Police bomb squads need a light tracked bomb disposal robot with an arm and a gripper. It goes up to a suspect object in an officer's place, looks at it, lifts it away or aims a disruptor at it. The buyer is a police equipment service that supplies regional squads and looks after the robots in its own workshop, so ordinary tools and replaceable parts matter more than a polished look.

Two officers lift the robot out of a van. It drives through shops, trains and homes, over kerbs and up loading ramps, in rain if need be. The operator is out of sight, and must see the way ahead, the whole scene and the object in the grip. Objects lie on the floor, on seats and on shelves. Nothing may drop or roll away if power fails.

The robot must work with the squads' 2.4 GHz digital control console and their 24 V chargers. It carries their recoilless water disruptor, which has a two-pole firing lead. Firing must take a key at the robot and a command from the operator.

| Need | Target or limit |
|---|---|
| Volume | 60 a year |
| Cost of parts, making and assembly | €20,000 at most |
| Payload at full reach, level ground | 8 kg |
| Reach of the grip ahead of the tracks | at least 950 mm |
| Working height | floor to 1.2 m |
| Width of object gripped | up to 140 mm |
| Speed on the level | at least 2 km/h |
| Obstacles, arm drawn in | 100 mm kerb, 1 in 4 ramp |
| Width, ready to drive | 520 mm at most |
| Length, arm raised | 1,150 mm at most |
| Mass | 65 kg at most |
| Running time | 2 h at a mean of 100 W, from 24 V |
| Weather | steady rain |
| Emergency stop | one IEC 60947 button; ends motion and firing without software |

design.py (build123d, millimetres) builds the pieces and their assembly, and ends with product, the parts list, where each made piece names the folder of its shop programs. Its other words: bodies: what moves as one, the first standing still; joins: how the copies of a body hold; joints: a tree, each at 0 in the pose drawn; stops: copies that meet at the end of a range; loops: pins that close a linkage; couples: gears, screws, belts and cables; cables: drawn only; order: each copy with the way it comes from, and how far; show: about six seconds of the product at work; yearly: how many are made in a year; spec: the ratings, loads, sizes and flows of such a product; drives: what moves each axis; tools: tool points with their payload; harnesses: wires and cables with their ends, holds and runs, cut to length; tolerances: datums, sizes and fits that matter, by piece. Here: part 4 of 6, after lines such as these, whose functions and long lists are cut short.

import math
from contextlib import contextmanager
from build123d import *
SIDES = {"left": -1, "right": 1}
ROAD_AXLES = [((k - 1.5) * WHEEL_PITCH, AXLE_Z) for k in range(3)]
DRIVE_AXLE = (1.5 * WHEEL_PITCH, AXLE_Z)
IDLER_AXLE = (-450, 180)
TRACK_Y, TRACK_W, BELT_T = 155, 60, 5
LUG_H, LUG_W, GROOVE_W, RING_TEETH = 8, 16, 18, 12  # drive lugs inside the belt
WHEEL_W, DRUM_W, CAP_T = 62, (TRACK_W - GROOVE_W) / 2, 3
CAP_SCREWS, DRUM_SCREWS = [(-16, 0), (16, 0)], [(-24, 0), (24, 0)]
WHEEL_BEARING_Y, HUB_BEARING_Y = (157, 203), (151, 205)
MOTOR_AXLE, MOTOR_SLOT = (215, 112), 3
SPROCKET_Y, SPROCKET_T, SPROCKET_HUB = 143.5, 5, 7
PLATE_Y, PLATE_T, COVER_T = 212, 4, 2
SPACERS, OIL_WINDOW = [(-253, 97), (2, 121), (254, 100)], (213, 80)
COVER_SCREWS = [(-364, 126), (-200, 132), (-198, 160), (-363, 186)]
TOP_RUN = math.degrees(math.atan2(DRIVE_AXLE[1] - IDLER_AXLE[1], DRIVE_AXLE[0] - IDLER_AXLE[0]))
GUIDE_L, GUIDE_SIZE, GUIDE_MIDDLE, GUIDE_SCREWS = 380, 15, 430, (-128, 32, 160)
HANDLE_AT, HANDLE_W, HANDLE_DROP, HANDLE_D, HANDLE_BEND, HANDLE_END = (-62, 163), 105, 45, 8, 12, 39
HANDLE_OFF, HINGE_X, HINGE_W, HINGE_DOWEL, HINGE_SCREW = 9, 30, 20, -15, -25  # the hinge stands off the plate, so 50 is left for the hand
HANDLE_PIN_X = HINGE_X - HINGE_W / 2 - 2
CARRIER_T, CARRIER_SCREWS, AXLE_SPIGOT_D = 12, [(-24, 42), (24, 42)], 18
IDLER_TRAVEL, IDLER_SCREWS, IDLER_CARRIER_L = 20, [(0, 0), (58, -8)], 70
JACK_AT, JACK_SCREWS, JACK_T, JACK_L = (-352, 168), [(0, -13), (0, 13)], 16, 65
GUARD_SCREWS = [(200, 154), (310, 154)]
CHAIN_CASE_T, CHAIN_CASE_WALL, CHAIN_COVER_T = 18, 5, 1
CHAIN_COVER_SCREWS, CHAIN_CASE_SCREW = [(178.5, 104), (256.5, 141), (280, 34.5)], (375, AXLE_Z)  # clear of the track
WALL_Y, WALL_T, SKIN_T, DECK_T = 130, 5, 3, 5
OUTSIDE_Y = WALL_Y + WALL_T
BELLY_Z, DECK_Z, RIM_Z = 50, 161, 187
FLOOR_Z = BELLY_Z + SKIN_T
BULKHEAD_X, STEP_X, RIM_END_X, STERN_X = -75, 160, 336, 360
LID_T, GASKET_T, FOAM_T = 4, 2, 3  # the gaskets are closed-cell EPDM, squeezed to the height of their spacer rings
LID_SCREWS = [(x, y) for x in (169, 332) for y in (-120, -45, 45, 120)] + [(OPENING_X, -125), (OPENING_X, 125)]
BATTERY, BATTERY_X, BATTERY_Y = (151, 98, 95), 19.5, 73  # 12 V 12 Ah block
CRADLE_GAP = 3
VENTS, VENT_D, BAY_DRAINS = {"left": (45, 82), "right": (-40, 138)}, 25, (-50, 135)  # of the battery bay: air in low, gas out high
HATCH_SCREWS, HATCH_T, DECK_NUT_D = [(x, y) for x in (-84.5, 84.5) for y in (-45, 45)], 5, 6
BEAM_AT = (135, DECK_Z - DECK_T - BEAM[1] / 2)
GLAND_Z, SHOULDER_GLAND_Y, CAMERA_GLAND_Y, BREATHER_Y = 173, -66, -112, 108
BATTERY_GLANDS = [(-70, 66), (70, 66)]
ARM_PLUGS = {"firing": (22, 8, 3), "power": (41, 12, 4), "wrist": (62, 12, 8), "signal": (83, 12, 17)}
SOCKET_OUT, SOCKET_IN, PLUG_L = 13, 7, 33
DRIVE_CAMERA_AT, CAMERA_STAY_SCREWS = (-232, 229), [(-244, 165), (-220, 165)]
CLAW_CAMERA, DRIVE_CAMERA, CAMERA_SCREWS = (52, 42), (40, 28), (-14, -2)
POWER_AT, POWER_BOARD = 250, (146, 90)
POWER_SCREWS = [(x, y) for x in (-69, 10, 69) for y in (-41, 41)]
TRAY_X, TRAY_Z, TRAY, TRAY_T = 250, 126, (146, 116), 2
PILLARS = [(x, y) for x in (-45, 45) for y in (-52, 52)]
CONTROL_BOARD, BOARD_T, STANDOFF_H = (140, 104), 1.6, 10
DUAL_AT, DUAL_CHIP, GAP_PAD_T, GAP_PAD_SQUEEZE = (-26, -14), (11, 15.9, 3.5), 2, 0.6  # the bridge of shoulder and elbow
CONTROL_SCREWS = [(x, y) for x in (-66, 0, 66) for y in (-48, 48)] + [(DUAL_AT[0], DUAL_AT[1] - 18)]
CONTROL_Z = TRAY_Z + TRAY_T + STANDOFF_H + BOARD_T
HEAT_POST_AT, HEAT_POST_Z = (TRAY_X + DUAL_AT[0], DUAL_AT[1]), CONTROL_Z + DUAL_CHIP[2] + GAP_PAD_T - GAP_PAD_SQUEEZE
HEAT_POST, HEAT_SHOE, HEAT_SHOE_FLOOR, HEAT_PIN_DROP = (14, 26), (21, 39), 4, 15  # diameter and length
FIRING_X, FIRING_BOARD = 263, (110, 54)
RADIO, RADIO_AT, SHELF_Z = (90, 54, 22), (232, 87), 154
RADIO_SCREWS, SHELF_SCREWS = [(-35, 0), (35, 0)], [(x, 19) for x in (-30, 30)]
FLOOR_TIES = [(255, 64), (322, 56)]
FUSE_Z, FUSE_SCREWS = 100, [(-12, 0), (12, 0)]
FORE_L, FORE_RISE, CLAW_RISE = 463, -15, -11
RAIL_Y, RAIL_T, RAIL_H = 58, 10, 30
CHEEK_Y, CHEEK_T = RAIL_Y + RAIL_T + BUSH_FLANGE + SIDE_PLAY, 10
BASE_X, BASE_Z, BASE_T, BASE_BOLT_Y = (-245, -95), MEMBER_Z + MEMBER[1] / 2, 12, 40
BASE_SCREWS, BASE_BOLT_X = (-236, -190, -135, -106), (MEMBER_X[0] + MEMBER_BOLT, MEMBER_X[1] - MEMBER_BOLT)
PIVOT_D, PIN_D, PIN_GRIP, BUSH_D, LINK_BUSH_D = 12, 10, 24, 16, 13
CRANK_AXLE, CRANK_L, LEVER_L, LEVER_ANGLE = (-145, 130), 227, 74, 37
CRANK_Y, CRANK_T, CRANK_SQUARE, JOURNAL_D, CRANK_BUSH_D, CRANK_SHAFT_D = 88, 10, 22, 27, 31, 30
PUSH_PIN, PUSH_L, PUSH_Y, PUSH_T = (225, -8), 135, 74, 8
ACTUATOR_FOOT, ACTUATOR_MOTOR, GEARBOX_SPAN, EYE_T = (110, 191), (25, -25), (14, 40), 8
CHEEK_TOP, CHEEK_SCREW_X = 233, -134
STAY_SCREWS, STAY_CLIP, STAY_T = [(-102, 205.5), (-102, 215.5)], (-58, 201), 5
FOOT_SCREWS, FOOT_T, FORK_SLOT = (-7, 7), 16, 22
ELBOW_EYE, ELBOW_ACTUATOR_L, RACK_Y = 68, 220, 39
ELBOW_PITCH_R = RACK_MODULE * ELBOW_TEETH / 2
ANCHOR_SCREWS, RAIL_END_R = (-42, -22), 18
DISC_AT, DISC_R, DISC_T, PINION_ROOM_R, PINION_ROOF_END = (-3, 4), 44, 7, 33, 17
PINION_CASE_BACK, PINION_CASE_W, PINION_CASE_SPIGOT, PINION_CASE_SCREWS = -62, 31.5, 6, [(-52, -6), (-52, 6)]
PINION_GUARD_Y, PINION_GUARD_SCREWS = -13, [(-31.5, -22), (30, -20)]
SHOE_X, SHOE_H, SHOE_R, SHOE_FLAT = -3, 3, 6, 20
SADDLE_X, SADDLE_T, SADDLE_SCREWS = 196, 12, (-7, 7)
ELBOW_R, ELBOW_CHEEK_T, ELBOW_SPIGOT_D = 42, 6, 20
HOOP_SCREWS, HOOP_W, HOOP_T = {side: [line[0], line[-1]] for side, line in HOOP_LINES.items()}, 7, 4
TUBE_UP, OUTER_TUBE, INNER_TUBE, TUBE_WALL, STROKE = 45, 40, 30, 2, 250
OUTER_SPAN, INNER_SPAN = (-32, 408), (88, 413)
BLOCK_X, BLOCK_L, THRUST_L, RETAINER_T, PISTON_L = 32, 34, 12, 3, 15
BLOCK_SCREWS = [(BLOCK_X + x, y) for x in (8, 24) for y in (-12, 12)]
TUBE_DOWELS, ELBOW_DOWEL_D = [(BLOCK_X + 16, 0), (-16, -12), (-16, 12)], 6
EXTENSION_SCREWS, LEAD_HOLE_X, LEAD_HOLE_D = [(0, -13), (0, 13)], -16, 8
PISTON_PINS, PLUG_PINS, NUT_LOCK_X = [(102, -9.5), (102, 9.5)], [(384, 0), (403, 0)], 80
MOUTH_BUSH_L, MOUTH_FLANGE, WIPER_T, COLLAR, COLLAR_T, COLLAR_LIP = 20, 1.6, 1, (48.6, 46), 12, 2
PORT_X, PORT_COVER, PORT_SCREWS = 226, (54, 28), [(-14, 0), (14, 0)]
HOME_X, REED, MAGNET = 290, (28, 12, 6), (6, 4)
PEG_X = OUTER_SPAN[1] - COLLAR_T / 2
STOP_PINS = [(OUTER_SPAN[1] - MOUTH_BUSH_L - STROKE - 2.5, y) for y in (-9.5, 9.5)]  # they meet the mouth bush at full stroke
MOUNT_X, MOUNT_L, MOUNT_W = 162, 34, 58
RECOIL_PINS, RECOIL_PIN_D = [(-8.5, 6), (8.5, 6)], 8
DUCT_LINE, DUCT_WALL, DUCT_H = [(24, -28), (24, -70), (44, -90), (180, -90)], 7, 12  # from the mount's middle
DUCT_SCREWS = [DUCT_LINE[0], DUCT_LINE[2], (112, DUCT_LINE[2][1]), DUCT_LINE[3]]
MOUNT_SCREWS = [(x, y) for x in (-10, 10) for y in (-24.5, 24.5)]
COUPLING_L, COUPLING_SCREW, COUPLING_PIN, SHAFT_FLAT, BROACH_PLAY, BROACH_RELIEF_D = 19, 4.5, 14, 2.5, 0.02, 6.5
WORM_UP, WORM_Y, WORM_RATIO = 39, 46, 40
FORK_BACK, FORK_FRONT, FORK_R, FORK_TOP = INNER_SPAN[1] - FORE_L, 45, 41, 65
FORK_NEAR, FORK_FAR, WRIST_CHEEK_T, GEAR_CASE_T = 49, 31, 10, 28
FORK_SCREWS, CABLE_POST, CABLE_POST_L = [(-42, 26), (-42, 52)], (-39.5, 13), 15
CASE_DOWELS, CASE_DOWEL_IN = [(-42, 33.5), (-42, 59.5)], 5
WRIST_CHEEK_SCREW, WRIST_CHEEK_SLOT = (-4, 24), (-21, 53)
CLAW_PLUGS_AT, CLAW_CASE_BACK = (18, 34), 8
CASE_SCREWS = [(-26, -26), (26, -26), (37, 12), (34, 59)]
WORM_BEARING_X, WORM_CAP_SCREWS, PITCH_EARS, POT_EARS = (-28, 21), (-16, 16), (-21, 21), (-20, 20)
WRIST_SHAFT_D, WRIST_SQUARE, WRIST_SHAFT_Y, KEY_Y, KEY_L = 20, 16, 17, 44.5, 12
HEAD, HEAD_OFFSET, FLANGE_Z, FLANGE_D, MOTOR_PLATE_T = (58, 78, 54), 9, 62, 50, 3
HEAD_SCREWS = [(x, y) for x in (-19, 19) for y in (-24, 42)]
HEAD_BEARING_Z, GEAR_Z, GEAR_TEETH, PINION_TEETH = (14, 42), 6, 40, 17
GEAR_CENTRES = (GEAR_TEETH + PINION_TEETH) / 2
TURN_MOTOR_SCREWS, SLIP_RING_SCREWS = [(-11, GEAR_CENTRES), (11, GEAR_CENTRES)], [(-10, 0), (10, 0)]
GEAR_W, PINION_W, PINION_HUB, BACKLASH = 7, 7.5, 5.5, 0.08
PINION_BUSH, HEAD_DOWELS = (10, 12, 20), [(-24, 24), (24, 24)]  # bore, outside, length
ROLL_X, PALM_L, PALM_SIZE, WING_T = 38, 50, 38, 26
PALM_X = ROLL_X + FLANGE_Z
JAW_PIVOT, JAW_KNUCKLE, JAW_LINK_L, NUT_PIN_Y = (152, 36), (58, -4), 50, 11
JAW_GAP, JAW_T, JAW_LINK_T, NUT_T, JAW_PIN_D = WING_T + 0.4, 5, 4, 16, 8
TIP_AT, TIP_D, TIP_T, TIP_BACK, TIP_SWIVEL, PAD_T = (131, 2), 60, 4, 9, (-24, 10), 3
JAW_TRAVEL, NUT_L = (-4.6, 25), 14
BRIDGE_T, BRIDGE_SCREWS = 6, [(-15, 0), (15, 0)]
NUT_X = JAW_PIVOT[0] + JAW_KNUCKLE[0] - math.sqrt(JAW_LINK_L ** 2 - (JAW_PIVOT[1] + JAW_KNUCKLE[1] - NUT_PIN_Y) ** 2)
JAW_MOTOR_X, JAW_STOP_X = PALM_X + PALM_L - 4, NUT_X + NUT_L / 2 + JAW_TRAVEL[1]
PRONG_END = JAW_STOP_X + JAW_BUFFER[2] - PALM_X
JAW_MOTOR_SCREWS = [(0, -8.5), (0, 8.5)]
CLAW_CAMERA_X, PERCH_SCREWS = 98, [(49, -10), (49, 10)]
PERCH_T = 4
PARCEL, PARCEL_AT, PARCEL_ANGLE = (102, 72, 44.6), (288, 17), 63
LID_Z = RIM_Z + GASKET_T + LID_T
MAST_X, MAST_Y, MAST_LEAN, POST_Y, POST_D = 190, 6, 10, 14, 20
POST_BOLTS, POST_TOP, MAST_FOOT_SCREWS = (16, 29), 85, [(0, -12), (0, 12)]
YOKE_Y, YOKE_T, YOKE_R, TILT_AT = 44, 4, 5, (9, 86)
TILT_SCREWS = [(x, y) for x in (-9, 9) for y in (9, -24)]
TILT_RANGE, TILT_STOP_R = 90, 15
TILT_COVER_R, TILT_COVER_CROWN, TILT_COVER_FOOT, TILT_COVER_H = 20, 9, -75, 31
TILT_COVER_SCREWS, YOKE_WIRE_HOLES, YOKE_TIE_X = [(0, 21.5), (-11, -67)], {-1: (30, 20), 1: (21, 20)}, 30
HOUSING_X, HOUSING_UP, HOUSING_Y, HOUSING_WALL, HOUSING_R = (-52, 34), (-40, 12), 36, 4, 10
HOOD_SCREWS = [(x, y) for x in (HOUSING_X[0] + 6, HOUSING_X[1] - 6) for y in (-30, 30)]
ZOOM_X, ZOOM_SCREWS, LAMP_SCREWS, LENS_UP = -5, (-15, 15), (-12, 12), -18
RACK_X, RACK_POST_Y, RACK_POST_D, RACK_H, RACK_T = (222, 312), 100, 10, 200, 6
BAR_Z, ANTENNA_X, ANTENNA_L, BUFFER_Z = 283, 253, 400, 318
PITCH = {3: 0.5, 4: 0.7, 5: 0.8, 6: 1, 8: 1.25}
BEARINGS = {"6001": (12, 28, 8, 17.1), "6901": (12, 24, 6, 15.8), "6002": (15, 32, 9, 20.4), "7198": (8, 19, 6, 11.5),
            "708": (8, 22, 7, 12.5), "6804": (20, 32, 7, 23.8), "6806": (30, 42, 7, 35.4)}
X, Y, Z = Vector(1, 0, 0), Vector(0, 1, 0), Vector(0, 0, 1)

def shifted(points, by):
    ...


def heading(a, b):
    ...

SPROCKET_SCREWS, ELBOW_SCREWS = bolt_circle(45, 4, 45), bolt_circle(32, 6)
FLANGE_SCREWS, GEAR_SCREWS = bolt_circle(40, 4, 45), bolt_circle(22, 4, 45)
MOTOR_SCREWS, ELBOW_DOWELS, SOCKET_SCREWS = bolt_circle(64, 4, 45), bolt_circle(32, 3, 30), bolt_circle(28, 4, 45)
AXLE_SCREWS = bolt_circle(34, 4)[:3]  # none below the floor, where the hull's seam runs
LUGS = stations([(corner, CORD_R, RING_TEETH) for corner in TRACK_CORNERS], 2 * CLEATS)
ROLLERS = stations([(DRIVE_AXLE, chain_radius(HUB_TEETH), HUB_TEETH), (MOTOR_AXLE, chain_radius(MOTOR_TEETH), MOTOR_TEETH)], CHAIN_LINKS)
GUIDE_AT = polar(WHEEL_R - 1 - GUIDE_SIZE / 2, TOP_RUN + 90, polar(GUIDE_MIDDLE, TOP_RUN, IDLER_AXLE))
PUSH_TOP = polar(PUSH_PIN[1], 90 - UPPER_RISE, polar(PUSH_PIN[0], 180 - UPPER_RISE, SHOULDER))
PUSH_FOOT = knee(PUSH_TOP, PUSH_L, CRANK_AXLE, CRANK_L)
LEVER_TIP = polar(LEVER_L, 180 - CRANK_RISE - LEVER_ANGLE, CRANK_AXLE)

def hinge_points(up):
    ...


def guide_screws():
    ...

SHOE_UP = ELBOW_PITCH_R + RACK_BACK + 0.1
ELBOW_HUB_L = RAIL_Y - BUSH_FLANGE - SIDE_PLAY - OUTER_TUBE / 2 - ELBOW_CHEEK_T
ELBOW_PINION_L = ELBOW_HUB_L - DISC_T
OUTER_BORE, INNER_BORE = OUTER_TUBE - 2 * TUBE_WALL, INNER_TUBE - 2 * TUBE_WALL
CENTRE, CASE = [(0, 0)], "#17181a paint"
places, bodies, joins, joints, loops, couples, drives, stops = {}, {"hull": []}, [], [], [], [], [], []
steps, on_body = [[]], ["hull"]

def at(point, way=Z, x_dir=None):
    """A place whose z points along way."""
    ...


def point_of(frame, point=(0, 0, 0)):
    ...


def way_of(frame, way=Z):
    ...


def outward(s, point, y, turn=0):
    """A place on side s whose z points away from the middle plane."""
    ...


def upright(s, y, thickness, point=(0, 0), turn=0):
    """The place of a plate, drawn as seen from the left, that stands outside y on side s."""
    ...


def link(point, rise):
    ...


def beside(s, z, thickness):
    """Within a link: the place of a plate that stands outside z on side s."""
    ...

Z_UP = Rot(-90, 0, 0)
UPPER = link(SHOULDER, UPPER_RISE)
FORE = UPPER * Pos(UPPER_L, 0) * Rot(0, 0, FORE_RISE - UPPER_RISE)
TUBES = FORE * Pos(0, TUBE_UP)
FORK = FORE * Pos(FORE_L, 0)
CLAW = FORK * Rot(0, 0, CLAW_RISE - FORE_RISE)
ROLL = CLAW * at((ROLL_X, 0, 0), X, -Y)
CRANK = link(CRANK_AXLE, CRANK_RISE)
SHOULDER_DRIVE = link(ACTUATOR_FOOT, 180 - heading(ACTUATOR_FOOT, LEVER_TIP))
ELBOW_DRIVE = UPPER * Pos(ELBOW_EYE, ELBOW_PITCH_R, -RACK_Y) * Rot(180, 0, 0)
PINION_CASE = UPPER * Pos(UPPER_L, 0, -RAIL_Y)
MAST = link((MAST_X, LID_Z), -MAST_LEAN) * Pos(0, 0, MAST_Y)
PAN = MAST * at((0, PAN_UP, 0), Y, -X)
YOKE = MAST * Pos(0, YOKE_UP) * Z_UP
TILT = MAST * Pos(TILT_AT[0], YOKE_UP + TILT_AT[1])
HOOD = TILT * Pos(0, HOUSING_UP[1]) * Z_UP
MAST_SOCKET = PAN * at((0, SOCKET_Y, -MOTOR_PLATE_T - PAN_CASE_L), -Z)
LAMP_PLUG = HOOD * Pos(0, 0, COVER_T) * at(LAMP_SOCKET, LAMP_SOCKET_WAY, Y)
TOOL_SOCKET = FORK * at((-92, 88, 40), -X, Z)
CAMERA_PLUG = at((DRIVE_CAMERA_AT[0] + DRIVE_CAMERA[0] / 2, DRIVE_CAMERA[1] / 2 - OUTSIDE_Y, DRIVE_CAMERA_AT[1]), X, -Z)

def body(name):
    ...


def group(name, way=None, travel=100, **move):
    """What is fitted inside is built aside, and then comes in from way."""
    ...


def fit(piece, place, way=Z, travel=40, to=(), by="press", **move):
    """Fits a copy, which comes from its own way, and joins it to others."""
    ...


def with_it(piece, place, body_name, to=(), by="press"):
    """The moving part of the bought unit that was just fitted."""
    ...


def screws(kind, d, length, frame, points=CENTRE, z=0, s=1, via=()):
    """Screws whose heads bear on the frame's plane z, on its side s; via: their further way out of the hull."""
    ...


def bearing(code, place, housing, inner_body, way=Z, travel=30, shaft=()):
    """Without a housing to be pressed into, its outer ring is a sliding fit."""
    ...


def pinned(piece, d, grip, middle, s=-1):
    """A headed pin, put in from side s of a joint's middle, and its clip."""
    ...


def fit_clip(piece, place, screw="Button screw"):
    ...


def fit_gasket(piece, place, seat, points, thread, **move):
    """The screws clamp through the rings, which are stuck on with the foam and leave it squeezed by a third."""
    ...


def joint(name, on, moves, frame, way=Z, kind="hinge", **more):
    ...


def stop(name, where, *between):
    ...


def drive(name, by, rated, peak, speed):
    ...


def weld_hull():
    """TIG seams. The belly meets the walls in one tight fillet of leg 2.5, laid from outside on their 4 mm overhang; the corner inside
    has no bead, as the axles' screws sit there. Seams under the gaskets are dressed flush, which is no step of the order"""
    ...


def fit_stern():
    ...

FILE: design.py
def fit_arm_base():
    with group("arm base", Z, 200):
        fit("Arm base", Pos(0, 0, BASE_Z))
        for side, s in SIDES.items():
            if s > 0:
                with body("crank"), group("crank shaft", Y, 60):
                    shaft = fit("Crank shaft", CRANK)
                    fit("Crank lever", CRANK * Pos(0, 0, -EYE_T / 2) * Rot(0, 0, LEVER_ANGLE), Z, 110, [shaft], "weld")  # MAG fillets
            with group(f"{side} cheek", s * Y, 60):
                cheek = fit("Shoulder cheek", upright(s, CHEEK_Y, CHEEK_T))
                fit("Crank bush", outward(s, CRANK_AXLE, CHEEK_Y), -Z, to=[cheek])
                screws("Bright screw", 5, 8, Pos(CHEEK_SCREW_X, s * (CHEEK_Y + CHEEK_T / 2), CHEEK_TOP))  # plugs a thread for accessories
            screws("Cap screw", 6, 20, outward(s, (0, BASE_Z + BASE_T / 2), CHEEK_Y + CHEEK_T), [(x, 0) for x in BASE_SCREWS])
        with body("crank"):
            for s in SIDES.values():
                fit("Crank", CRANK * beside(s, CRANK_Y, CRANK_T), s * Z)
                fit("Large washer", outward(s, CRANK_AXLE, CRANK_Y + CRANK_T))
                screws("Button screw", 8, 16, outward(s, CRANK_AXLE, CRANK_Y + CRANK_T + 3))
    screws("Cap screw", 8, 30, Pos(), [(x, s * BASE_BOLT_Y) for x in BASE_BOLT_X for s in (-1, 1)], BASE_Z + BASE_T)
    joint("crank", "hull", "crank", CRANK)


def fit_upper_arm():
    eye = UPPER * Pos(ELBOW_EYE + ELBOW_ACTUATOR_L, ELBOW_PITCH_R, -RACK_Y)
    with body("upper arm"), group("upper arm", Z, 120):
        fit("Anchor bar", UPPER * Pos(ELBOW_EYE, ELBOW_PITCH_R))
        actuator = [fit("Elbow actuator", ELBOW_DRIVE, X), with_it("Elbow actuator rod", eye, "rack")]
        pinned("Clevis pin", PIN_D, PIN_GRIP, ELBOW_DRIVE, 1)
        with body("rack"):
            rack = fit("Elbow rack", eye, X)
            pinned("Clevis pin", PIN_D, PIN_GRIP, eye)
        with group("pinion case", way_of(UPPER, X), 340):
            case = fit("Pinion case", PINION_CASE)
            fit("Rack shoe", PINION_CASE * at((SHOE_X, SHOE_UP, RAIL_Y - RACK_Y), Y), -Y, to=[case], by="glue")
            fit("Arm tube", UPPER * Pos(0, ELBOW_PITCH_R, -RACK_Y), -X, to=[case], by="glue")
        for side, s in SIDES.items():
            rail = fit(f"{side.title()} rail", UPPER * beside(s, RAIL_Y, RAIL_T), s * Z)
            screws("Dark sunk screw", 8, 25, UPPER, [(ELBOW_EYE + x, ELBOW_PITCH_R) for x in ANCHOR_SCREWS], s * (RAIL_Y + RAIL_T), s)
            if s < 0:
                screws("Button screw", 5, 20, PINION_CASE, PINION_CASE_SCREWS, -RAIL_T, -1)
                fit("Actuator saddle", UPPER * at((SADDLE_X, 0, 0), X, -Z), -Y)
            screws("Button screw", 6, 20, UPPER, [(SADDLE_X, y) for y in SADDLE_SCREWS], s * (RAIL_Y + RAIL_T), s)
            fit("Pivot bush", UPPER * at((0, 0, s * (RAIL_Y + RAIL_T)), -s * Z), -Z, to=[rail])
    pinned("Shoulder pin", PIVOT_D, 2 * (CHEEK_Y + CHEEK_T), UPPER)
    push = link(PUSH_FOOT, 180 - heading(PUSH_FOOT, PUSH_TOP))
    for side, s in SIDES.items():
        with body(f"{side} push link"), group(f"{side} push link", -X, 60):
            bar = fit("Push link", push * beside(s, PUSH_Y, PUSH_T))
            fit("Link bush", outward(s, PUSH_TOP, PUSH_Y), -Z, to=[bar])
            fit("Link bush", outward(-s, PUSH_FOOT, -PUSH_Y - PUSH_T), -Z, to=[bar])
        with body("upper arm"):
            pinned("Clevis pin", PIN_D, PIN_GRIP, UPPER * Pos(*PUSH_PIN, s * (RAIL_Y + PIN_GRIP / 2)) * Rot(0, 0, 180), s)
        with body("crank"):
            pinned("Clevis pin", PIN_D, PIN_GRIP, CRANK * Pos(CRANK_L, 0, s * (PUSH_Y + PIN_GRIP / 2)), -s)
        joint(f"{side} push link", "crank", f"{side} push link", push * Pos(0, 0, s * (PUSH_Y + PUSH_T / 2)))
        loops.append({"between": [f"{side} push link", "upper arm"], "at": point_of(push, (PUSH_L, 0, s * (PUSH_Y + PUSH_T / 2))), "axis": Y})
    # Past 80 the arm folds back over the deck to stow, 555 high, with the mast unshipped
    joint("shoulder", "hull", "upper arm", UPPER, range=[-22, 113])
    joint("elbow", "upper arm", "forearm", FORE, range=[-115, 55])
    joint("rack", "upper arm", "rack", eye, X, "slide", range=[-29, 61])
    couples.append({"follows": "rack", "drive": "elbow", "ratio": -math.radians(ELBOW_PITCH_R), "between": [rack, "Elbow pinion-1"]})
    drive("elbow", actuator, 145, 158, 9.5)  # 5500 N, and 6000 at the current limit, on a pitch radius of 30, less 12% for the greased rack and shoe


def fit_shoulder_drive():
    foot, tip = link(ACTUATOR_FOOT, 0), SHOULDER_DRIVE * Pos(math.dist(ACTUATOR_FOOT, LEVER_TIP), 0)
    fit("Actuator foot", Pos(ACTUATOR_FOOT[0], 0, ACTUATOR_FOOT[1]))
    screws("Cap screw", 6, 40, Pos(BEAM_AT[0], 0), [(x, 0) for x in FOOT_SCREWS], DECK_Z + FOOT_T)
    with body("shoulder actuator"):
        actuator = [fit("Shoulder actuator", SHOULDER_DRIVE, Y, 80), with_it("Shoulder actuator rod", tip, "shoulder rod")]
    pinned("Clevis pin", PIN_D, PIN_GRIP, foot, 1)
    with body("shoulder rod"):
        pinned("Clevis pin", PIN_D, PIN_GRIP, tip)
    joint("shoulder actuator", "hull", "shoulder actuator", SHOULDER_DRIVE)
    joint("shoulder rod", "shoulder actuator", "shoulder rod", SHOULDER_DRIVE * Pos(150, 0), X, "slide", range=[-90, 20])
    loops.append({"between": ["shoulder rod", "crank"], "at": tip.position, "axis": Y})
    drive("shoulder", actuator, 195, 215, 6)  # at the least lever: the linkage gives 40 to 50 mm over the range, and loses a tenth

def fit_forearm():
    half, motor = OUTER_TUBE / 2, TUBES * at((BLOCK_X, 0, 0), X, Z)
    ahead = way_of(TUBES, X)
    with body("forearm"), group("forearm", way_of(UPPER, -Y), 100):
        outer = fit("Outer tube", TUBES)
        with group("extension drive", -ahead, 400):
            screw_block = fit("Screw block", TUBES)
            with group("lead screw", ahead, 60):
                with body("lead screw"):
                    screw = fit("Lead screw", motor * Pos(0, 0, BLOCK_L))
                for z in (THRUST_L / 2, THRUST_L):
                    bearing("7198", motor * Pos(0, 0, BLOCK_L - z), screw_block, "lead screw", -Z, shaft=[screw])
                with body("lead screw"):
                    coupling = fit("Coupling", motor * Pos(0, 0, 3), -Z, 30)
                    fit("Dowel 3x14", motor * at((0, -7, 3 + COUPLING_PIN), Y), to=[coupling, screw])
            unit = [fit("Extension motor", motor, -Z), with_it("Extension motor shaft", motor, "lead screw")]
            fit("Bearing retainer", motor * Pos(0, 0, BLOCK_L), Z, 300)
            screws("Cap screw", 3, 40, motor, EXTENSION_SCREWS, BLOCK_L + RETAINER_T)
            with body("lead screw"):
                screws("Set screw", 4, 5, motor * at((7.5, 0, 3 + COUPLING_SCREW), X))
        fit("Tube cap", TUBES, -X, 40, [outer], "glue")
        fit("Tube grommet", TUBES * at((LEAD_HOLE_X, half, 0), Y))
        for (side, s), hub in zip(SIDES.items(), ("Elbow pinion", "Elbow hub")):
            with group(f"{side} elbow cheek", s * Y, 40):
                cheek = fit(f"{side.title()} elbow cheek", FORE * beside(s, half, ELBOW_CHEEK_T))
                seat = FORE * at((0, 0, s * (half + ELBOW_CHEEK_T)), s * Z)
                boss = fit(hub, seat)
                screws("Cap screw", 5, 16, FORE, ELBOW_SCREWS, s * half, -s)
                if s < 0:
                    for point in ELBOW_DOWELS:
                        fit("Dowel 6x12", FORE * at((*point, -half), -Z), -Z, to=[cheek, boss])
                    for point in TUBE_DOWELS:
                        fit("Dowel 6x12", TUBES * Pos(*point, -half - ELBOW_CHEEK_T), to=[cheek] + [screw_block] * (point[0] > BLOCK_X))
                fit("Pivot bush", seat * at((0, 0, ELBOW_PINION_L if s < 0 else ELBOW_HUB_L), -Z), -Z, to=[boss])
            screws("Dark sunk screw", 6, 16, TUBES, BLOCK_SCREWS, s * (half + ELBOW_CHEEK_T), s)
            fit("Hoop" if s < 0 else "Inner hoop", FORE * beside(s, half - HOOP_T, HOOP_T), Y)
            screws("Dark sunk screw", 4, 10, FORE, HOOP_SCREWS[side], s * (half + ELBOW_CHEEK_T), s)
        mount = TUBES * Pos(MOUNT_X, 0) * Z_UP
        saddle = fit("Tool mount", mount, Z, 60)
        fit("Mount strap", mount * Pos(0, 0, -half - SKIN_T), -Z)
        screws("Button screw", 4, 12, mount, MOUNT_SCREWS, -half - SKIN_T, -1)
        for s in SIDES.values():  # pressed in against a mandrel, so that they end short of the piston's way
            for point in shifted(RECOIL_PINS, (MOUNT_X, 0)):
                fit("Dowel 8x10", TUBES * at((*point, s * (OUTER_BORE / 2 + 0.1)), s * Z), Z, 20, [saddle])
        fit("Duct wall", mount * Pos(0, 0, -half))
        fit("Port cover", TUBES * at((PORT_X, 0, -half), -Z))
        screws("Bright screw", 3, 5, TUBES, shifted(PORT_SCREWS, (PORT_X, 0)), -half - SKIN_T, -1)
        for x, s in ((HOME_X, -1), (NUT_LOCK_X + STROKE, 1)):  # they end the stroke ahead of the stops
            fit("Reed switch", TUBES * at((x, 1, s * half), s * Z), to=[outer], by="glue")
    with body("upper arm"):
        pinned("Elbow pin", PIVOT_D, 2 * (RAIL_Y + RAIL_T), FORE)
        fit("Pinion guard", PINION_CASE * Pos(0, 0, DISC_T), -Y)
        screws("Button screw", 3, 16, PINION_CASE, PINION_GUARD_SCREWS, 0, -1)
    with body("telescope"), group("telescope", ahead, 380):
        tube = fit("Inner tube", TUBES)
        piston = fit("Piston", TUBES, -X)
        for x, y in PISTON_PINS:
            fit("Dowel 3x30", TUBES * Pos(x, y, -INNER_TUBE / 2), to=[tube, piston])
        for x, y in STOP_PINS:
            fit("Dowel 5x35", TUBES * Pos(x, y, -17.5), to=[tube])
        nut = fit("Lead nut", TUBES * at((INNER_SPAN[0] - PISTON_L, 0, 0), X), -Z)
        screws("Set screw", 4, 8, TUBES, [(NUT_LOCK_X, 0)], -17, -1)
        fit("Magnet", TUBES * at((NUT_LOCK_X, 0, OUTER_BORE / 2 - 0.5), -Z), -Z, to=[piston])
        fit("Magnet", TUBES * Pos(HOME_X, 0, 0.2 - INNER_TUBE / 2), -Z, to=[tube], by="glue")
        with body("forearm"):
            fit("Mouth bush", TUBES, X)
            fit("Mouth wiper", TUBES * at((OUTER_SPAN[1] + MOUTH_FLANGE, 0, 0), X, Z))
            fit("Mouth collar", TUBES * at((PEG_X, 0, 0), X, Z))
        end = fit("Wrist block", TUBES, X, 60)
        for x, y in PLUG_PINS:
            fit("Dowel 5x30", TUBES * Pos(x, y, -INNER_TUBE / 2), to=[tube, end], path=[40 * Y],
                aside={f"Mouth {piece}-1": -60 * ahead for piece in ("bush", "wiper", "collar")})
    with body("forearm"):
        for s in SIDES.values():
            screws("Button screw", 4, 8, TUBES, [(PEG_X, 0)], s * COLLAR[0] / 2, s)
    joint("extension", "forearm", "telescope", TUBES * Pos(OUTER_SPAN[1], 0), X, "slide", range=[0, STROKE])
    joint("lead screw", "forearm", "lead screw", motor * Pos(0, 0, BLOCK_L - 3))
    couples.append({"follows": "lead screw", "drive": "extension", "ratio": -360 / 3, "between": [screw, nut], "unit": True})
    drive("extension", unit, 520, 630, 20)  # the guides rub with up to 470 N under the payload at full reach


def fit_turning_unit(name, frame, turning):
    """Head, spindle, gears, motor and slip ring, screwed to the case behind them."""
    fixed, pinion_body = on_body[-1], f"{name} pinion"
    motor = frame * Pos(0, GEAR_CENTRES, -MOTOR_PLATE_T)
    shaft = motor * Rot(0, 0, 90)
    with group(f"{name} unit", way_of(frame), 80):
        head = fit("Turning head", frame)
        ring = bearing("6806", frame * Pos(0, 0, HEAD_BEARING_Z[1]), head, turning)
        fit("Lip seal", frame * Pos(0, 0, HEAD_BEARING_Z[1] + 7), to=[head])
        fit("Pinion bush", frame * Pos(0, GEAR_CENTRES, HEAD_BEARING_Z[0]), -Z, to=[head])
        for point in HEAD_DOWELS:  # they fix the gears' centres
            fit("Dowel 4x10", frame * Pos(*point, -MOTOR_PLATE_T), -Z, to=[head])
        with body(turning):  # a sleeve backs the front ring as the spindle goes in; the rear bearing is pressed by both its rings
            spindle = fit("Spindle", frame, Z, 70, [ring])
        bearing("6806", frame * Pos(0, 0, HEAD_BEARING_Z[0]), head, turning, -Z, shaft=[spindle])
        with body(turning):
            gear = fit("Spindle gear", frame * Pos(0, 0, GEAR_Z), -Z)
            screws("Cap screw", 3, 12, frame, GEAR_SCREWS, GEAR_Z, -1)
        with group(f"{name} motor", way_of(frame, -Z), 40):
            fit("Motor plate", frame * Pos(0, 0, -MOTOR_PLATE_T))
            unit = [fit("Turn motor", motor, -Z), with_it("Turn motor shaft", shaft, pinion_body)]
            screws("Button screw", 3, 8, frame, TURN_MOTOR_SCREWS)
            with body(pinion_body):
                pinion = fit("Pinion", shaft * Pos(0, 0, MOTOR_PLATE_T + GEAR_Z))
                screws("Set screw", 3, 4, shaft * at((6.5, 0, MOTOR_PLATE_T + GEAR_Z - PINION_HUB / 2), X))
            fit("Slip ring", frame * Pos(0, 0, -MOTOR_PLATE_T), -Z, 80)
            with_it("Slip ring rotor", frame * Pos(0, 0, -MOTOR_PLATE_T), turning, [spindle], "glue")
            screws("Button screw", 3, 5, frame, SLIP_RING_SCREWS, -MOTOR_PLATE_T - 2, -1)
    screws("Cap screw", 4, 60, frame, HEAD_SCREWS, HEAD[2] - 5)
    joint(pinion_body, fixed, pinion_body, motor)
    couples.append({"follows": pinion_body, "drive": name, "ratio": -GEAR_TEETH / PINION_TEETH, "between": [pinion, gear]})
    drive(name, unit, 3.3, 4.5, 48)


def fit_jaws():
    plan, flange = CLAW * Z_UP, ROLL * Pos(0, 0, FLANGE_Z)
    motor = flange * Pos(0, 0, JAW_MOTOR_X - PALM_X)
    with body("claw"):
        with group("palm", way_of(ROLL), 50):
            fit("Palm", flange)
            unit = [fit("Jaw motor", motor, -Z, 110), with_it("Jaw screw", motor, "jaw screw")]
            screws("Button screw", 3, 8, flange, JAW_MOTOR_SCREWS, PALM_L)
        screws("Button screw", 5, 55, flange, FLANGE_SCREWS, PALM_L)
    with body("jaw nut"):
        nut = fit("Jaw nut", plan * Pos(NUT_X, 0), X, 60)
    with body("claw"):
        with group("jaw stop", way_of(ROLL), 30):
            bridge = fit("Guide bridge", flange * Pos(0, 0, PRONG_END))
            buffer = fit("Jaw buffer", flange * at((0, 0, PRONG_END), -Z), to=[bridge], by="glue")
        screws("Cap screw", 4, 20, flange, BRIDGE_SCREWS, PRONG_END + BRIDGE_T)
    for side, s in SIDES.items():
        jaw = plan * Pos(JAW_PIVOT[0], -s * JAW_PIVOT[1]) * Rot(90 + 90 * s, 0, 0)
        pin, knuckle = (NUT_X, -s * NUT_PIN_Y), (JAW_PIVOT[0] + JAW_KNUCKLE[0], -s * (JAW_PIVOT[1] + JAW_KNUCKLE[1]))
        bar = plan * Pos(pin) * Rot(0, 0, heading(pin, knuckle))
        with body(f"{side} jaw links"):
            for up in (-1, 1):
                fit("Jaw link", bar * beside(up, NUT_T / 2 + 0.2, JAW_LINK_T), X)
        with body("jaw nut"):
            pinned("Nut pin", 6, NUT_T + 2 * JAW_LINK_T + 0.4, plan * Pos(pin) * Rot(0, 0, -90), 1)
        with body(f"{side} jaw"):
            fit("Jaw pin", jaw)
            fit("Jaw sleeve", jaw * Pos(JAW_KNUCKLE), X)
            fit("Jaw pin", jaw * Pos(JAW_KNUCKLE))
            shoe = jaw * at((*TIP_AT, 0), -Y)
            for up in (-1, 1):
                plate = fit("Jaw plate", jaw * beside(up, JAW_GAP / 2, JAW_T), up * Z)
                if up < 0:
                    fit("Jaw pin", jaw * Pos(TIP_AT))
                screws("Button screw", 5, 12, jaw, [(0, 0), JAW_KNUCKLE, TIP_AT], up * (JAW_GAP / 2 + JAW_T), up)
                if up < 0:
                    with body(f"{side} jaw tip"), group(f"{side} jaw tip", way_of(jaw), 60):
                        tip = fit("Jaw tip", shoe)
                        fit("Jaw pad", shoe * Pos(0, 0, TIP_BACK + TIP_T), Z, 20, [tip], "glue")
        joint(f"{side} jaw tip", f"{side} jaw", f"{side} jaw tip", jaw * Pos(TIP_AT), range=list(TIP_SWIVEL), holds_by="load")
        for angle in TIP_SWIVEL:
            stop(f"{side} jaw tip", angle, tip, plate)
        joint(f"{side} jaw", "claw", f"{side} jaw", jaw)
        joint(f"{side} jaw links", "jaw nut", f"{side} jaw links", bar)
        loops.append({"between": [f"{side} jaw links", f"{side} jaw"], "at": point_of(plan, knuckle), "axis": way_of(plan)})
    joint("jaws", "claw", "jaw nut", plan * Pos(NUT_X, 0), X, "slide", range=list(JAW_TRAVEL))
    stop("jaws", JAW_TRAVEL[1], nut, buffer)
    joint("jaw screw", "claw", "jaw screw", motor)
    couples.append({"follows": "jaw screw", "drive": "jaws", "ratio": -360 / PITCH[8], "between": [unit[1], nut]})
    drive("jaws", unit, 2000, 2500, 1.8)  # 1.7 N m at 86 rpm, with a friction of 0.15 in the thread
    with body("parcel"):
        held = CLAW * Pos(PARCEL_AT) * Rot(0, 0, PARCEL_ANGLE)
        fit("Parcel", held, path=[way_of(CLAW, Y) * 80])
        with_it("Meter", held, "parcel")
    joint("parcel", "claw", "parcel", CLAW * Pos(PARCEL_AT), Y, "slide", range=[0, 80], loose=True)


def fit_wrist():
    worm, outside = FORK * at((0, WORM_UP, WORM_Y), X, Z), FORK_FAR + GEAR_CASE_T
    motor = worm * Pos(0, 0, FORK_BACK)
    with body("telescope"):
        for point in CASE_DOWELS:  # they take the worm's reaction
            fit("Dowel 4x10", FORK * Pos(*point, FORK_FAR - CASE_DOWEL_IN), to=["Wrist block-1"])
        with group("gear case", Y, 40):
            case = fit("Gear case", FORK * Pos(0, 0, FORK_FAR))
            far_ring = bearing("6804", FORK * Pos(0, 0, FORK_FAR), case, "wrist", -Z)
        screws("Cap screw", 6, 40, FORK, FORK_SCREWS, outside)
        with body("wrist"):
            claw_case = fit("Claw case", CLAW, X, 100)
        with group("wrist cheek", -Y, 40):
            cheek = fit("Wrist cheek", FORK * beside(-1, FORK_NEAR, WRIST_CHEEK_T))
            bearing("6804", FORK * beside(-1, FORK_NEAR, 7), cheek, "wrist", shaft=[claw_case])
            screws("Bright screw", 5, 8, FORK, [WRIST_CHEEK_SCREW], -FORK_NEAR - WRIST_CHEEK_T, -1)  # plugs a thread for accessories
        screws("Button screw", 6, 25, FORK, FORK_SCREWS, -FORK_NEAR - WRIST_CHEEK_T, -1)
        rear_ring = bearing("708", worm * Pos(0, 0, WORM_BEARING_X[0]), None, "worm", travel=80)
        with body("wrist"):
            with group("worm wheel", Y, 60):
                shaft = fit("Wrist shaft", CLAW, to=[far_ring])
                for s in (-1, 1):
                    fit("Key", CLAW * at((s * (WRIST_SHAFT_D / 2 - 3.5), 0, KEY_Y), s * X, Z))
                wheel = fit("Worm wheel", CLAW, -Z, 50)
            screws("Set screw", 5, 16, CLAW * at((0, WRIST_SQUARE / 2 + 16, 23), Y))
        with body("worm"):  # bare, it is screwed in along the wheel's teeth
            screw = fit("Worm", worm, Z, 100, [rear_ring])
            fit("Worm coupling", motor * Pos(0, 0, 3), -Z, 30)
        bearing("708", worm * Pos(0, 0, WORM_BEARING_X[1]), None, "worm", shaft=[screw])
        fit("Worm cap", worm * Pos(0, 0, FORK_FRONT))
        screws("Button screw", 4, 12, worm, [(0, y) for y in WORM_CAP_SCREWS], FORK_FRONT + 4)
        unit = [fit("Pitch motor", motor, -Z), with_it("Pitch motor shaft", motor, "worm")]
        screws("Cap screw", 3, 8, motor, [(0, y) for y in PITCH_EARS], -3, -1)
        cover = fit("Gear cover", FORK * Pos(0, 0, outside))
        fit("Tie mount", FORK * Pos(*CLAW_PLUGS_AT, outside + COVER_T), to=[cover], by="glue")
        screws("Button screw", 3, 8, FORK, CASE_SCREWS, outside + COVER_T)
        fit("Cable post", FORK * Pos(*CABLE_POST, outside + COVER_T))
        fit_clip("Small cable clip", FORK * Pos(*CABLE_POST, outside + COVER_T + CABLE_POST_L))
        fit("Tool socket", TOOL_SOCKET, Y)
        sensor = FORK * at((0, 0, -FORK_NEAR - WRIST_CHEEK_T), -Z)
        fit("Potentiometer", sensor)
        with_it("Potentiometer shaft", sensor, "wrist", [claw_case], "glue")
        screws("Bright screw", 3, 8, sensor, [(x, 0) for x in POT_EARS], 2)
    with body("wrist"):
        fit("Wire seal", CLAW * Pos(0, 0, outside + COVER_T + 1), to=[shaft])
        fit_turning_unit("claw roll", ROLL, "claw")
        fit_jaws()
        perch = CLAW * Pos(0, HEAD[0] / 2) * Z_UP
        with group("claw camera", way_of(perch), 40):
            fit("Camera perch", perch)
            fit("Claw camera", perch * Pos(CLAW_CAMERA_X, 0, PERCH_T))
            screws("Sunk screw", 4, 10, perch, [(CLAW_CAMERA_X + x, 0) for x in CAMERA_SCREWS], 0, -1)
        screws("Sunk screw", 4, 10, perch, PERCH_SCREWS, PERCH_T)
    with body("forearm"):
        roof = places["Duct wall"][0] * Pos(0, 0, DUCT_H)
        fit("Duct cover", roof, path=[way_of(roof, -Y) * 12, way_of(roof) * 50])
        screws("Button screw", 3, 20, roof, DUCT_SCREWS, COVER_T)
    joint("wrist", "telescope", "wrist", CLAW, range=[end + FORE_RISE - CLAW_RISE for end in (-90, 90)])
    joint("worm", "telescope", "worm", worm)
    joint("claw roll", "wrist", "claw", ROLL * Pos(0, 0, HEAD[2] / 2))
    couples.append({"follows": "worm", "drive": "wrist", "ratio": WORM_RATIO, "between": [screw, wheel], "unit": True})
    drive("wrist", unit, 36, 55, 15)


def fit_running_gear(side, s):
    track, sprocket = f"{side} track", f"{side} sprocket"
    number, caps = 1 if s < 0 else 2, []
    for k, (axle, turn) in enumerate(zip([IDLER_AXLE, *ROAD_AXLES], (-8, -38, 40, 87))):
        wheel_body = f"{side} wheel {k}" if k else f"{side} idler"
        with body(wheel_body), group(wheel_body, s * Y, 80):
            wheel = fit("Idle wheel", outward(s, axle, TRACK_Y, turn))
            for code, y, way in zip(("6001", "6901"), WHEEL_BEARING_Y, (-Z, Z)):
                bearing(code, outward(s, axle, y), wheel, "hull", way)
        screws("Button screw", 8, 12, outward(s, axle, WHEEL_BEARING_Y[1] + BEARINGS["6901"][2]))
        caps.append((wheel_body, "Hub cap" if k else "Idler cap", outward(s, axle, TRACK_Y + WHEEL_W, turn)))
        joint(wheel_body, "hull", wheel_body, outward(-1, axle, -s * (TRACK_Y + TRACK_W / 2)))
        couples.append({"follows": wheel_body, "drive": track, "between": [wheel, f"Drive ring-{number}"], "belt": f"Track-{number}"})

    motor, seat = outward(s, MOTOR_AXLE, WALL_Y), next(out for _, out, wheel in ROLLERS if wheel == 1)
    unit = [fit("Track motor", motor, path=[(0, -46 * s, 0), (-8, 0, 0), (0, 0, 160)]),
            with_it("Track motor shaft", outward(s, MOTOR_AXLE, WALL_Y, seat), sprocket)]
    screws("Button screw", 5, 16, motor, MOTOR_SCREWS, WALL_T)
    with body(sprocket):
        place = outward(s, MOTOR_AXLE, SPROCKET_Y, seat)
        small = fit("Motor sprocket", place)
        screws("Set screw", 4, 6, place * at((13.5, 0, -SPROCKET_HUB / 2), X))
    left, cover = outward(-1, (0, 0), 0), OUTSIDE_Y + CHAIN_CASE_T
    fit("Chain case", upright(s, OUTSIDE_Y, CHAIN_CASE_T), -s * Z, 100)
    screws("Button screw", 4, 20, left, [CHAIN_CASE_SCREW], -s * WALL_Y, s)
    place = outward(s, DRIVE_AXLE, TRACK_Y, LUGS[1][1])
    with body(f"{side} drive wheel"), group(f"{side} drive wheel", s * Y, 90):
        hub = fit("Drive hub", place)
        for y, way in zip(HUB_BEARING_Y, (-Z, Z)):
            bearing("6002", outward(s, DRIVE_AXLE, y), hub, "hull", way)
        large = fit("Chain wheel", upright(s, SPROCKET_Y, SPROCKET_T, DRIVE_AXLE, ROLLERS[0][1]), s * Z)
        screws("Button screw", 4, 12, place, SPROCKET_SCREWS, SPROCKET_Y - TRACK_Y, -1)
        fit("Drive ring", place * Pos(0, 0, DRUM_W), Z, 50)
        fit("Drive drum", place * Pos(0, 0, DRUM_W + GROOVE_W))
        screws("Bright screw", 6, 55, place, DRUM_SCREWS, WHEEL_W + CAP_T)
    end = outward(s, DRIVE_AXLE, HUB_BEARING_Y[1] + BEARINGS["6002"][2])
    fit("Washer", end)
    screws("Bright screw", 8, 12, end, CENTRE, 2)
    chain = fit("Chain", upright(s, SPROCKET_Y + SPROCKET_T / 2, 0), in_place="opened")
    fit("Chain cover", upright(s, cover, CHAIN_COVER_T), -s * Z, 80)
    screws("Button screw", 4, 25, left, CHAIN_COVER_SCREWS, -s * (cover + CHAIN_COVER_T), -s)
    fit("Chain guard", upright(s, OUTSIDE_Y, 15), Y)
    screws("Button screw", 4, 20, left, GUARD_SCREWS, -s * (OUTSIDE_Y + 15), -s)
    joint(track, "hull", f"{side} drive wheel", outward(-1, DRIVE_AXLE, -s * (TRACK_Y + TRACK_W / 2)))
    joint(sprocket, "hull", sprocket, outward(-1, MOTOR_AXLE, -s * WALL_Y))
    couples.append({"follows": sprocket, "drive": track, "between": [small, large], "belt": chain})
    drive(track, unit, 12, 25, 780)

    # The endless track is laid on with its idler unbolted; it and the chain run, but count to the hull
    fit("Track", upright(s, TRACK_Y + TRACK_W / 2, 0), in_place="wound")
    face = PLATE_Y + PLATE_T
    with group(f"{side} side plate", s * Y, 60):
        fit("Side plate", upright(s, PLATE_Y, PLATE_T))
        hinge = upright(s, face + HANDLE_OFF, 0, HANDLE_AT)
        with group(f"{side} handle", s * Y, 40):
            with body(f"{side} handle"):
                bail = fit("Handle", hinge, -s * Z)
            seat = outward(s, HANDLE_AT, face, 90 + 90 * s)
            for piece, x in (("Handle block", HINGE_X), ("Mirrored handle block", -HINGE_X)):
                knuckle = fit(piece, seat, path=[way_of(seat, X) * -x, 60 * Z])
                fit("Dowel 4x12", seat * Pos(x, HINGE_DOWEL, 0.5 - PLATE_T), to=[knuckle])
            with body(f"{side} handle"):
                for x in (-HANDLE_PIN_X, HANDLE_PIN_X):
                    fit("Dowel 3x14", hinge * Pos(x, 0, -7), to=[bail])
        screws("Button screw", 6, 12, left, hinge_points(HINGE_SCREW), -s * PLATE_Y, s)
        fit("Track guide", upright(s, PLATE_Y - GUIDE_SIZE, GUIDE_SIZE, GUIDE_AT, TOP_RUN), s * Z)
        screws("Button screw", 4, 16, left, guide_screws(), -s * face, -s)
        fit("Side cover", upright(s, face, COVER_T), -s * Z)
        screws("Button screw", 4, 6, left, COVER_SCREWS, -s * (face + COVER_T), -s)
    screws("Bright screw", 8, 16, left, SPACERS, -s * face, -s)
    for wheel_body, piece, cap in caps:
        with body(wheel_body):
            fit(piece, cap)
            screws("Bright screw", 5, 16, cap, CAP_SCREWS, CAP_T)
    folded_in = -s * math.degrees(math.asin((HANDLE_OFF - HANDLE_D / 2) / HANDLE_DROP))
    joint(f"{side} handle", "hull", f"{side} handle", hinge, X, range=sorted((folded_in, 90 * s)), holds_by="hand")
    stop(f"{side} handle", 90 * s, f"Handle-{number}", f"Handle block-{number}")
    stop(f"{side} handle", folded_in, f"Handle-{number}", f"Side plate-{number}")


def fit_spacers():
    for s in SIDES.values():
        for point in SPACERS:
            fit("Plate spacer", outward(s, point, OUTSIDE_Y))
            screws("Button screw", 8, 16, outward(-s, point, -WALL_Y), via=[-30 * s * Y, 150 * Z])


def fit_axles(side, s):
    """They are screwed from inside while the hull is empty."""
    left, inside = outward(-1, (0, 0), 0), -s * WALL_Y
    for axle in ROAD_AXLES:
        root, by_hatch = outward(s, axle, OUTSIDE_Y), [20 * Z, Vector(BATTERY_X - axle[0], -30 * s, 0), 150 * Z] if axle[0] > BULKHEAD_X else ()
        fit("Axle carrier", outward(s, axle, OUTSIDE_Y, 90 + 90 * s))
        screws("Button screw", 6, 16, left, shifted(CARRIER_SCREWS, axle), inside, s, by_hatch)
        fit("Stub axle", root)
        screws("Cap screw", 8, 16, root, CENTRE, -WALL_T, -1, by_hatch)
    fit("Idler carrier", upright(s, OUTSIDE_Y, CARRIER_T, IDLER_AXLE), -s * Z)
    fit("Stub axle", outward(s, IDLER_AXLE, OUTSIDE_Y))
    fit("Tension slider", upright(s, WALL_Y - WALL_T, WALL_T, IDLER_AXLE), s * Z)
    screws("Cap screw", 8, 20, left, shifted(IDLER_SCREWS, IDLER_AXLE), inside + s * WALL_T, s)
    jack = outward(s, JACK_AT, OUTSIDE_Y)
    fit("Jack block", jack)
    screws("Cap screw", 6, 20, jack, JACK_SCREWS, -WALL_T, -1)
    with group(f"{side} jack screw", X, 60):
        screws("Hex bolt", 8, JACK_L, jack * at((IDLER_AXLE[0] + IDLER_CARRIER_L + JACK_L - JACK_AT[0], 0, JACK_T / 2 + 1), X))
        fit("Lock nut", jack * at((8, 0, JACK_T / 2 + 1), X), -Z, 60)
    by_lid, flange = [Vector(-40, -100 * s, 0), 150 * Z], shifted(AXLE_SCREWS, DRIVE_AXLE)
    fit("Drive axle", outward(s, DRIVE_AXLE, OUTSIDE_Y, 90 + 90 * s))
    screws("Cap screw", 8, 16, left, [DRIVE_AXLE], inside, s, by_lid)
    screws("Cap screw", 6, 10, left, flange, inside, s, by_lid)
    fit("Bay vent", outward(s, VENTS[side], OUTSIDE_Y))


def fit_standoffs(frame, points, plate_t, screw_length):
    """On a plate whose top is the frame's z = 0."""
    for point in points:
        fit("Standoff", frame * Pos(point), Z, 150)
        screws("Button screw", 3, screw_length, frame, [point], -plate_t, -1)


def fit_board(piece, frame, points):
    fit(piece, frame * Pos(0, 0, STANDOFF_H), Z, 150)
    screws("Button screw", 3, 6, frame, points, STANDOFF_H + BOARD_T)


def fit_battery_bay():
    """The breaker stands high on the step plate, clear of any water on the floor."""
    fuse = at((STEP_X, 0, FUSE_Z), -X, Z)
    fit("Fuse holder", fuse, path=[(-100, BATTERY_Y, 0), 110 * Z])
    screws("Button screw", 4, 12, fuse, FUSE_SCREWS, -DECK_T, -1, [60 * X, 130 * Z])
    for y, z in BATTERY_GLANDS:
        fit("Battery gland", at((STEP_X, y, z), -X), path=[-20 * X, (-80, 0, 20), 120 * Z])

def fit_electrics():
    for x, y in FLOOR_TIES:
        fit("Tie mount", Pos(x, y, FLOOR_Z), to=["Belly-1"], by="glue", path=[(0, 0, 10), (POWER_AT - x, -y, 0), (0, 0, 150)])
    for piece, y in (("Wide gland M12", SHOULDER_GLAND_Y), ("Gland M12", CAMERA_GLAND_Y), ("Breather", BREATHER_Y)):
        fit(piece, at((STEP_X, y, GLAND_Z), -X), Z, 12)
    for name, (y, _, _) in ARM_PLUGS.items():
        fit(f"{name.title()} socket", at((STEP_X, y, GLAND_Z), -X), Z, 12)
    shelf = Pos(*RADIO_AT, SHELF_Z)
    with group("radio", path=[(0, -30, 0), (0, 0, 80)]):
        fit("Radio shelf", shelf)
        fit("Radio", shelf)
        screws("Button screw", 3, 8, shelf, RADIO_SCREWS, -SKIN_T, -1)
    screws("Button screw", 3, 8, outward(-1, (RADIO_AT[0], SHELF_Z), 0), SHELF_SCREWS, -OUTSIDE_Y, -1)
    shelf = Pos(FIRING_X, -RADIO_AT[1], SHELF_Z)
    with group("firing unit", path=[(0, 30, 0), (0, 0, 80)]):
        fit("Radio shelf", shelf * Rot(0, 0, 180))
        fit_standoffs(shelf, RADIO_SCREWS, SKIN_T, 8)
        fit_board("Firing board", shelf, RADIO_SCREWS)
    screws("Button screw", 3, 8, outward(-1, (FIRING_X, SHELF_Z), 0), SHELF_SCREWS, OUTSIDE_Y)
    for x, y in shifted(PILLARS, (TRAY_X, 0)):
        fit("Tray pillar", Pos(x, y, FLOOR_Z), Z, 150)
        screws("Button screw", 4, 10, Pos(x, y), CENTRE, BELLY_Z, -1)
    fit_standoffs(Pos(POWER_AT, 0, FLOOR_Z), POWER_SCREWS, SKIN_T, 8)
    fit_board("Power board", Pos(POWER_AT, 0, FLOOR_Z), POWER_SCREWS)
    fit_batteries()
    tray = Pos(TRAY_X, 0, TRAY_Z + TRAY_T)
    with group("tray", Z, 80):
        fit("Tray", tray * Pos(0, 0, -TRAY_T))
        fit_standoffs(tray, CONTROL_SCREWS, TRAY_T, 6)
    screws("Button screw", 4, 10, tray, PILLARS)
    with group("control board", Z, 150):
        board = fit("Control board", tray * Pos(0, 0, STANDOFF_H))
        chip = fit("Bridge chip", Pos(*HEAT_POST_AT, CONTROL_Z), to=[board], by="solder")
        fit("Gap pad", Pos(*HEAT_POST_AT, CONTROL_Z + DUAL_CHIP[2]), to=[chip], by="glue")
    screws("Button screw", 3, 6, tray, CONTROL_SCREWS, STANDOFF_H + BOARD_T)


def plug_in_arm():
    with group("harness stay", Z, 60):
        fit("Harness stay", upright(1, CHEEK_Y - STAY_T, STAY_T))
        fit_clip("Large cable clip", outward(-1, STAY_CLIP, STAY_T - CHEEK_Y), "Bright screw")
    screws("Button screw", 4, 16, upright(1, CHEEK_Y, CHEEK_T), STAY_SCREWS, 0, -1)
    for name, (y, _, _) in ARM_PLUGS.items():
        fit(f"{name.title()} plug", at((STEP_X - SOCKET_OUT, y, GLAND_Z), -X), path=[-8 * X, 60 * Z])


def fit_drive_camera():
    with group("drive camera", Z, 80):
        fit("Camera stay", upright(-1, OUTSIDE_Y, SKIN_T))
        camera = outward(1, DRIVE_CAMERA_AT, -OUTSIDE_Y, 180)
        fit("Drive camera", camera)
        screws("Button screw", 4, 10, camera, [(x, 0) for x in CAMERA_SCREWS], -SKIN_T, -1)
        fit("Yellow plug", CAMERA_PLUG)
    screws("Button screw", 4, 8, outward(-1, (0, 0), OUTSIDE_Y + SKIN_T), CAMERA_STAY_SCREWS)


def fit_batteries():
    """They are charged in place and come out only when worn. Both pass the right hatch, since the shoulder's motor lies over the left one."""
    for s in SIDES.values():
        for way, size in ((X, BATTERY[0]), (-X, BATTERY[0]), (s * Y, BATTERY[1])):
            edge = Vector(BATTERY_X, s * BATTERY_Y, FLOOR_Z + DECK_T / 2) + way * (size / 2 + CRADLE_GAP)
            fit("Cradle strip", at(edge, -way), to=["Battery cradle-1"], by="glue", path=[-10 * way, (0, 10 * s, 10) if way.X else 10 * Z, 110 * Z, 30 * s * Y, 60 * Z])
    for side, s in SIDES.items():
        place, up = Pos(BATTERY_X, s * BATTERY_Y, FLOOR_Z), (0, 0, 130)
        with group(f"{side} battery", path=[(0, 2 * BATTERY_Y, 0), up] if s < 0 else [up]):
            battery = fit("Battery", place)
            fit("Lifting strap", place, Z, 70, [battery], "glue")
        if s < 0:
            fit("Battery spacer", Pos(BATTERY_X, 0, FLOOR_Z), to=["Belly-1"], by="rests", path=[(0, BATTERY_Y, 0), up])


def fit_hatches():
    for side, s in SIDES.items():
        deck = Pos(BATTERY_X, s * BATTERY_Y, DECK_Z)
        place = deck * Pos(0, 0, GASKET_T)
        fit_gasket("Hatch gasket", deck, "Deck-1", HATCH_SCREWS, 4, path=[(0, 0, 2), (0, 40 * s, 0), (0, 0, 60)])
        with group(f"{side} hatch", path=[(0, 0, 2), (0, 16 * s, 0), (0, 0, 17.5), (0, 30 * s, 0), (0, 0, 60)]):
            hatch = fit("Hatch", place)
            for x in (-55, 33):
                fit("Battery pad", place * at((x, 0, 0), -Z), to=[hatch], by="glue")
        screws("Button screw", 4, 16, place, HATCH_SCREWS, HATCH_T)


def fit_camera_head():
    outside = YOKE_Y + YOKE_T
    with body("yoke"):
        fit("Spindle bung", YOKE, to=["Spindle-2"])
        yoke = fit("Yoke", YOKE)
        screws("Button screw", 5, 10, YOKE, FLANGE_SCREWS, YOKE_T)
        fit("Tilt bush", TILT * Pos(0, 0, YOKE_Y), -Z, 20, [yoke])
        for s in (-1, 1):
            fit("Grommet", YOKE * at((YOKE_WIRE_HOLES[s][0], s * outside, YOKE_WIRE_HOLES[s][1]), s * Y))
            fit("Tie mount", YOKE * at((YOKE_TIE_X, 24 * s, YOKE_T), Z, Y), to=[yoke], by="glue")
    with body("camera"):
        with group("camera", way_of(TILT, Y), 90):
            housing = fit("Camera housing", TILT)
            fit("Window", TILT * at((HOUSING_X[1] - 2, LENS_UP, 0), X), to=[housing], by="glue")
            fit("Grommet", TILT * at((HOUSING_X[0], LENS_UP, 0), -X))
            floor = TILT * Pos(ZOOM_X, HOUSING_UP[0] + HOUSING_WALL) * Z_UP
            fit("Zoom camera", floor, Z, 80)
            screws("Button screw", 3, 8, floor, [(x, 0) for x in ZOOM_SCREWS], -HOUSING_WALL, -1)
        trunnion = fit("Tilt trunnion", TILT, to=[housing])
        fit("Wire seal", TILT * Pos(0, 0, outside + 2.5), to=[trunnion])
        pin = fit("Dowel 4x12", TILT * Pos(0, -TILT_STOP_R, HOUSING_Y), to=[housing])
    motor = TILT * Pos(0, 0, -outside)
    with body("yoke"):
        unit = [fit("Tilt motor", motor, -Z), with_it("Tilt motor shaft", motor * Rot(0, 0, 90), "camera")]
        screws("Button screw", 3, 30, motor, TILT_SCREWS, -26, -1)
    with body("camera"):
        screws("Set screw", 4, 6, TILT * at((0, 8.5, -39.5), Y))
        with group("lamp", way_of(HOOD), 40):
            fit("Camera hood", HOOD)
            fit("Lamp", HOOD * Pos(0, 0, COVER_T))
            screws("Button screw", 4, 8, HOOD, [(x, 0) for x in LAMP_SCREWS], 0, -1)
        screws("Button screw", 3, 8, HOOD, HOOD_SCREWS, COVER_T)
        fit("Lamp plug", LAMP_PLUG, Z, 10)
    with body("yoke"):
        fit("Tilt cover", motor, -Z)
        screws("Button screw", 3, 35, motor, TILT_COVER_SCREWS, -TILT_COVER_H, -1)
    joint("camera pan", "hull", "yoke", PAN * Pos(0, 0, HEAD[2] / 2), range=[-180, 180])  # worked by sight; on its slip ring it may overrun
    joint("camera tilt", "yoke", "camera", TILT, range=[-TILT_RANGE, TILT_RANGE])
    for s in (-1, 1):
        stop("camera tilt", s * TILT_RANGE, pin, yoke)
    drive("camera tilt", unit, 1.5, 2.5, 36)


def fit_lid():
    fit_gasket("Lid gasket", Pos(0, 0, RIM_Z), "Rim-1", LID_SCREWS, 4)
    posts, foot = [(x, s * RACK_POST_Y) for x in RACK_X for s in (-1, 1)], Pos(MAST_X, MAST_Y + POST_Y, LID_Z)
    with group("lid", Z, 60):
        fit("Lid", Pos(0, 0, LID_Z - LID_T))
        with group("heat post", -Z, 40):
            under, sole = Pos(*HEAT_POST_AT, LID_Z - LID_T), Pos(*HEAT_POST_AT, HEAT_POST_Z)
            fit("Heat shoe", sole)
            fit("Heat spring", sole * Pos(0, 0, HEAT_SHOE_FLOOR))
            stud = fit("Heat post", under)
            fit("Dowel 3x20", under * at((0, -10, -HEAT_PIN_DROP), Y), to=[stud])
        screws("Button screw", 5, 12, Pos(HEAT_POST_AT), CENTRE, LID_Z)
        fit("Mast foot", foot)
        screws("Button screw", 5, 10, foot, MAST_FOOT_SCREWS, -LID_T, -1)
        for post in posts:
            fit("Rack post", Pos(*post, LID_Z))
            screws("Button screw", 5, 16, Pos(post), CENTRE, LID_Z - LID_T, -1)
    screws("Button screw", 4, 10, Pos(), LID_SCREWS, LID_Z)
    fit("Mast post", MAST * at((0, 0, POST_Y), Y), Z, 50)
    screws("Button screw", 5, 35, MAST, [(0, up) for up in POST_BOLTS], POST_Y - 17, -1)
    with group("pan case", way_of(PAN), 40):
        fit("Pan case", PAN * Pos(0, 0, -MOTOR_PLATE_T))
        fit_turning_unit("camera pan", PAN, "yoke")
        for x, y in PERCH_SCREWS:  # they plug the holes that the claw's head has for its camera
            screws("Set screw", 4, 6, PAN * at((-HEAD[0] / 2, y, x - ROLL_X), -X))
        fit("Mast socket", MAST_SOCKET, Z, 14)
        screws("Button screw", 3, 10, MAST_SOCKET, SOCKET_SCREWS, 4)
    screws("Button screw", 5, 30, MAST * at((-24, POST_TOP - 8, POST_Y), -X))
    fit("Mast plug", MAST_SOCKET * Pos(0, 0, 4), Z, 12)
    fit_camera_head()
    fit("Buffer", Pos(*posts[0], BUFFER_Z), Z, 90, ["Rack post-1"])
    fit("Rack frame", Pos(sum(RACK_X) / 2, 0, LID_Z + RACK_H), X, 130)
    screws("Button screw", 5, 16, Pos(), posts, LID_Z + RACK_H + RACK_T)
    bar = Pos(ANTENNA_X, RACK_POST_Y + RACK_POST_D / 2 + 10, BAR_Z)
    fit("Antenna bar", bar, Y)
    screws("Button screw", 4, 16, bar * at((0, -2, 0), Y), [(x - ANTENNA_X, 0) for x in RACK_X])
    fit("Antenna", bar * Pos(0, 0, 4))
    fit("Antenna nut", bar * at((0, 0, -4), -Z))


weld_hull()
fit_spacers()
for side_name, sign in SIDES.items():
    fit_axles(side_name, sign)
fit_battery_bay()
fit_stern()
fit_arm_base()
fit_shoulder_drive()
fit_upper_arm()
fit_drive_camera()
for side_name, sign in SIDES.items():
    fit_running_gear(side_name, sign)
fit_electrics()
fit_hatches()
fit_forearm()
plug_in_arm()
fit_wrist()
fit_lid()


# ---------------------------------------------------------------- Wiring

LINK = "RUN RELAY VL LEFT_A_PWM LEFT_B_PWM RIGHT_A_PWM GND GND RIGHT_B_PWM SENSE ENABLE BRAKE".split()
FIRING_LINK = "RUN GND RX GND FIRE".split()
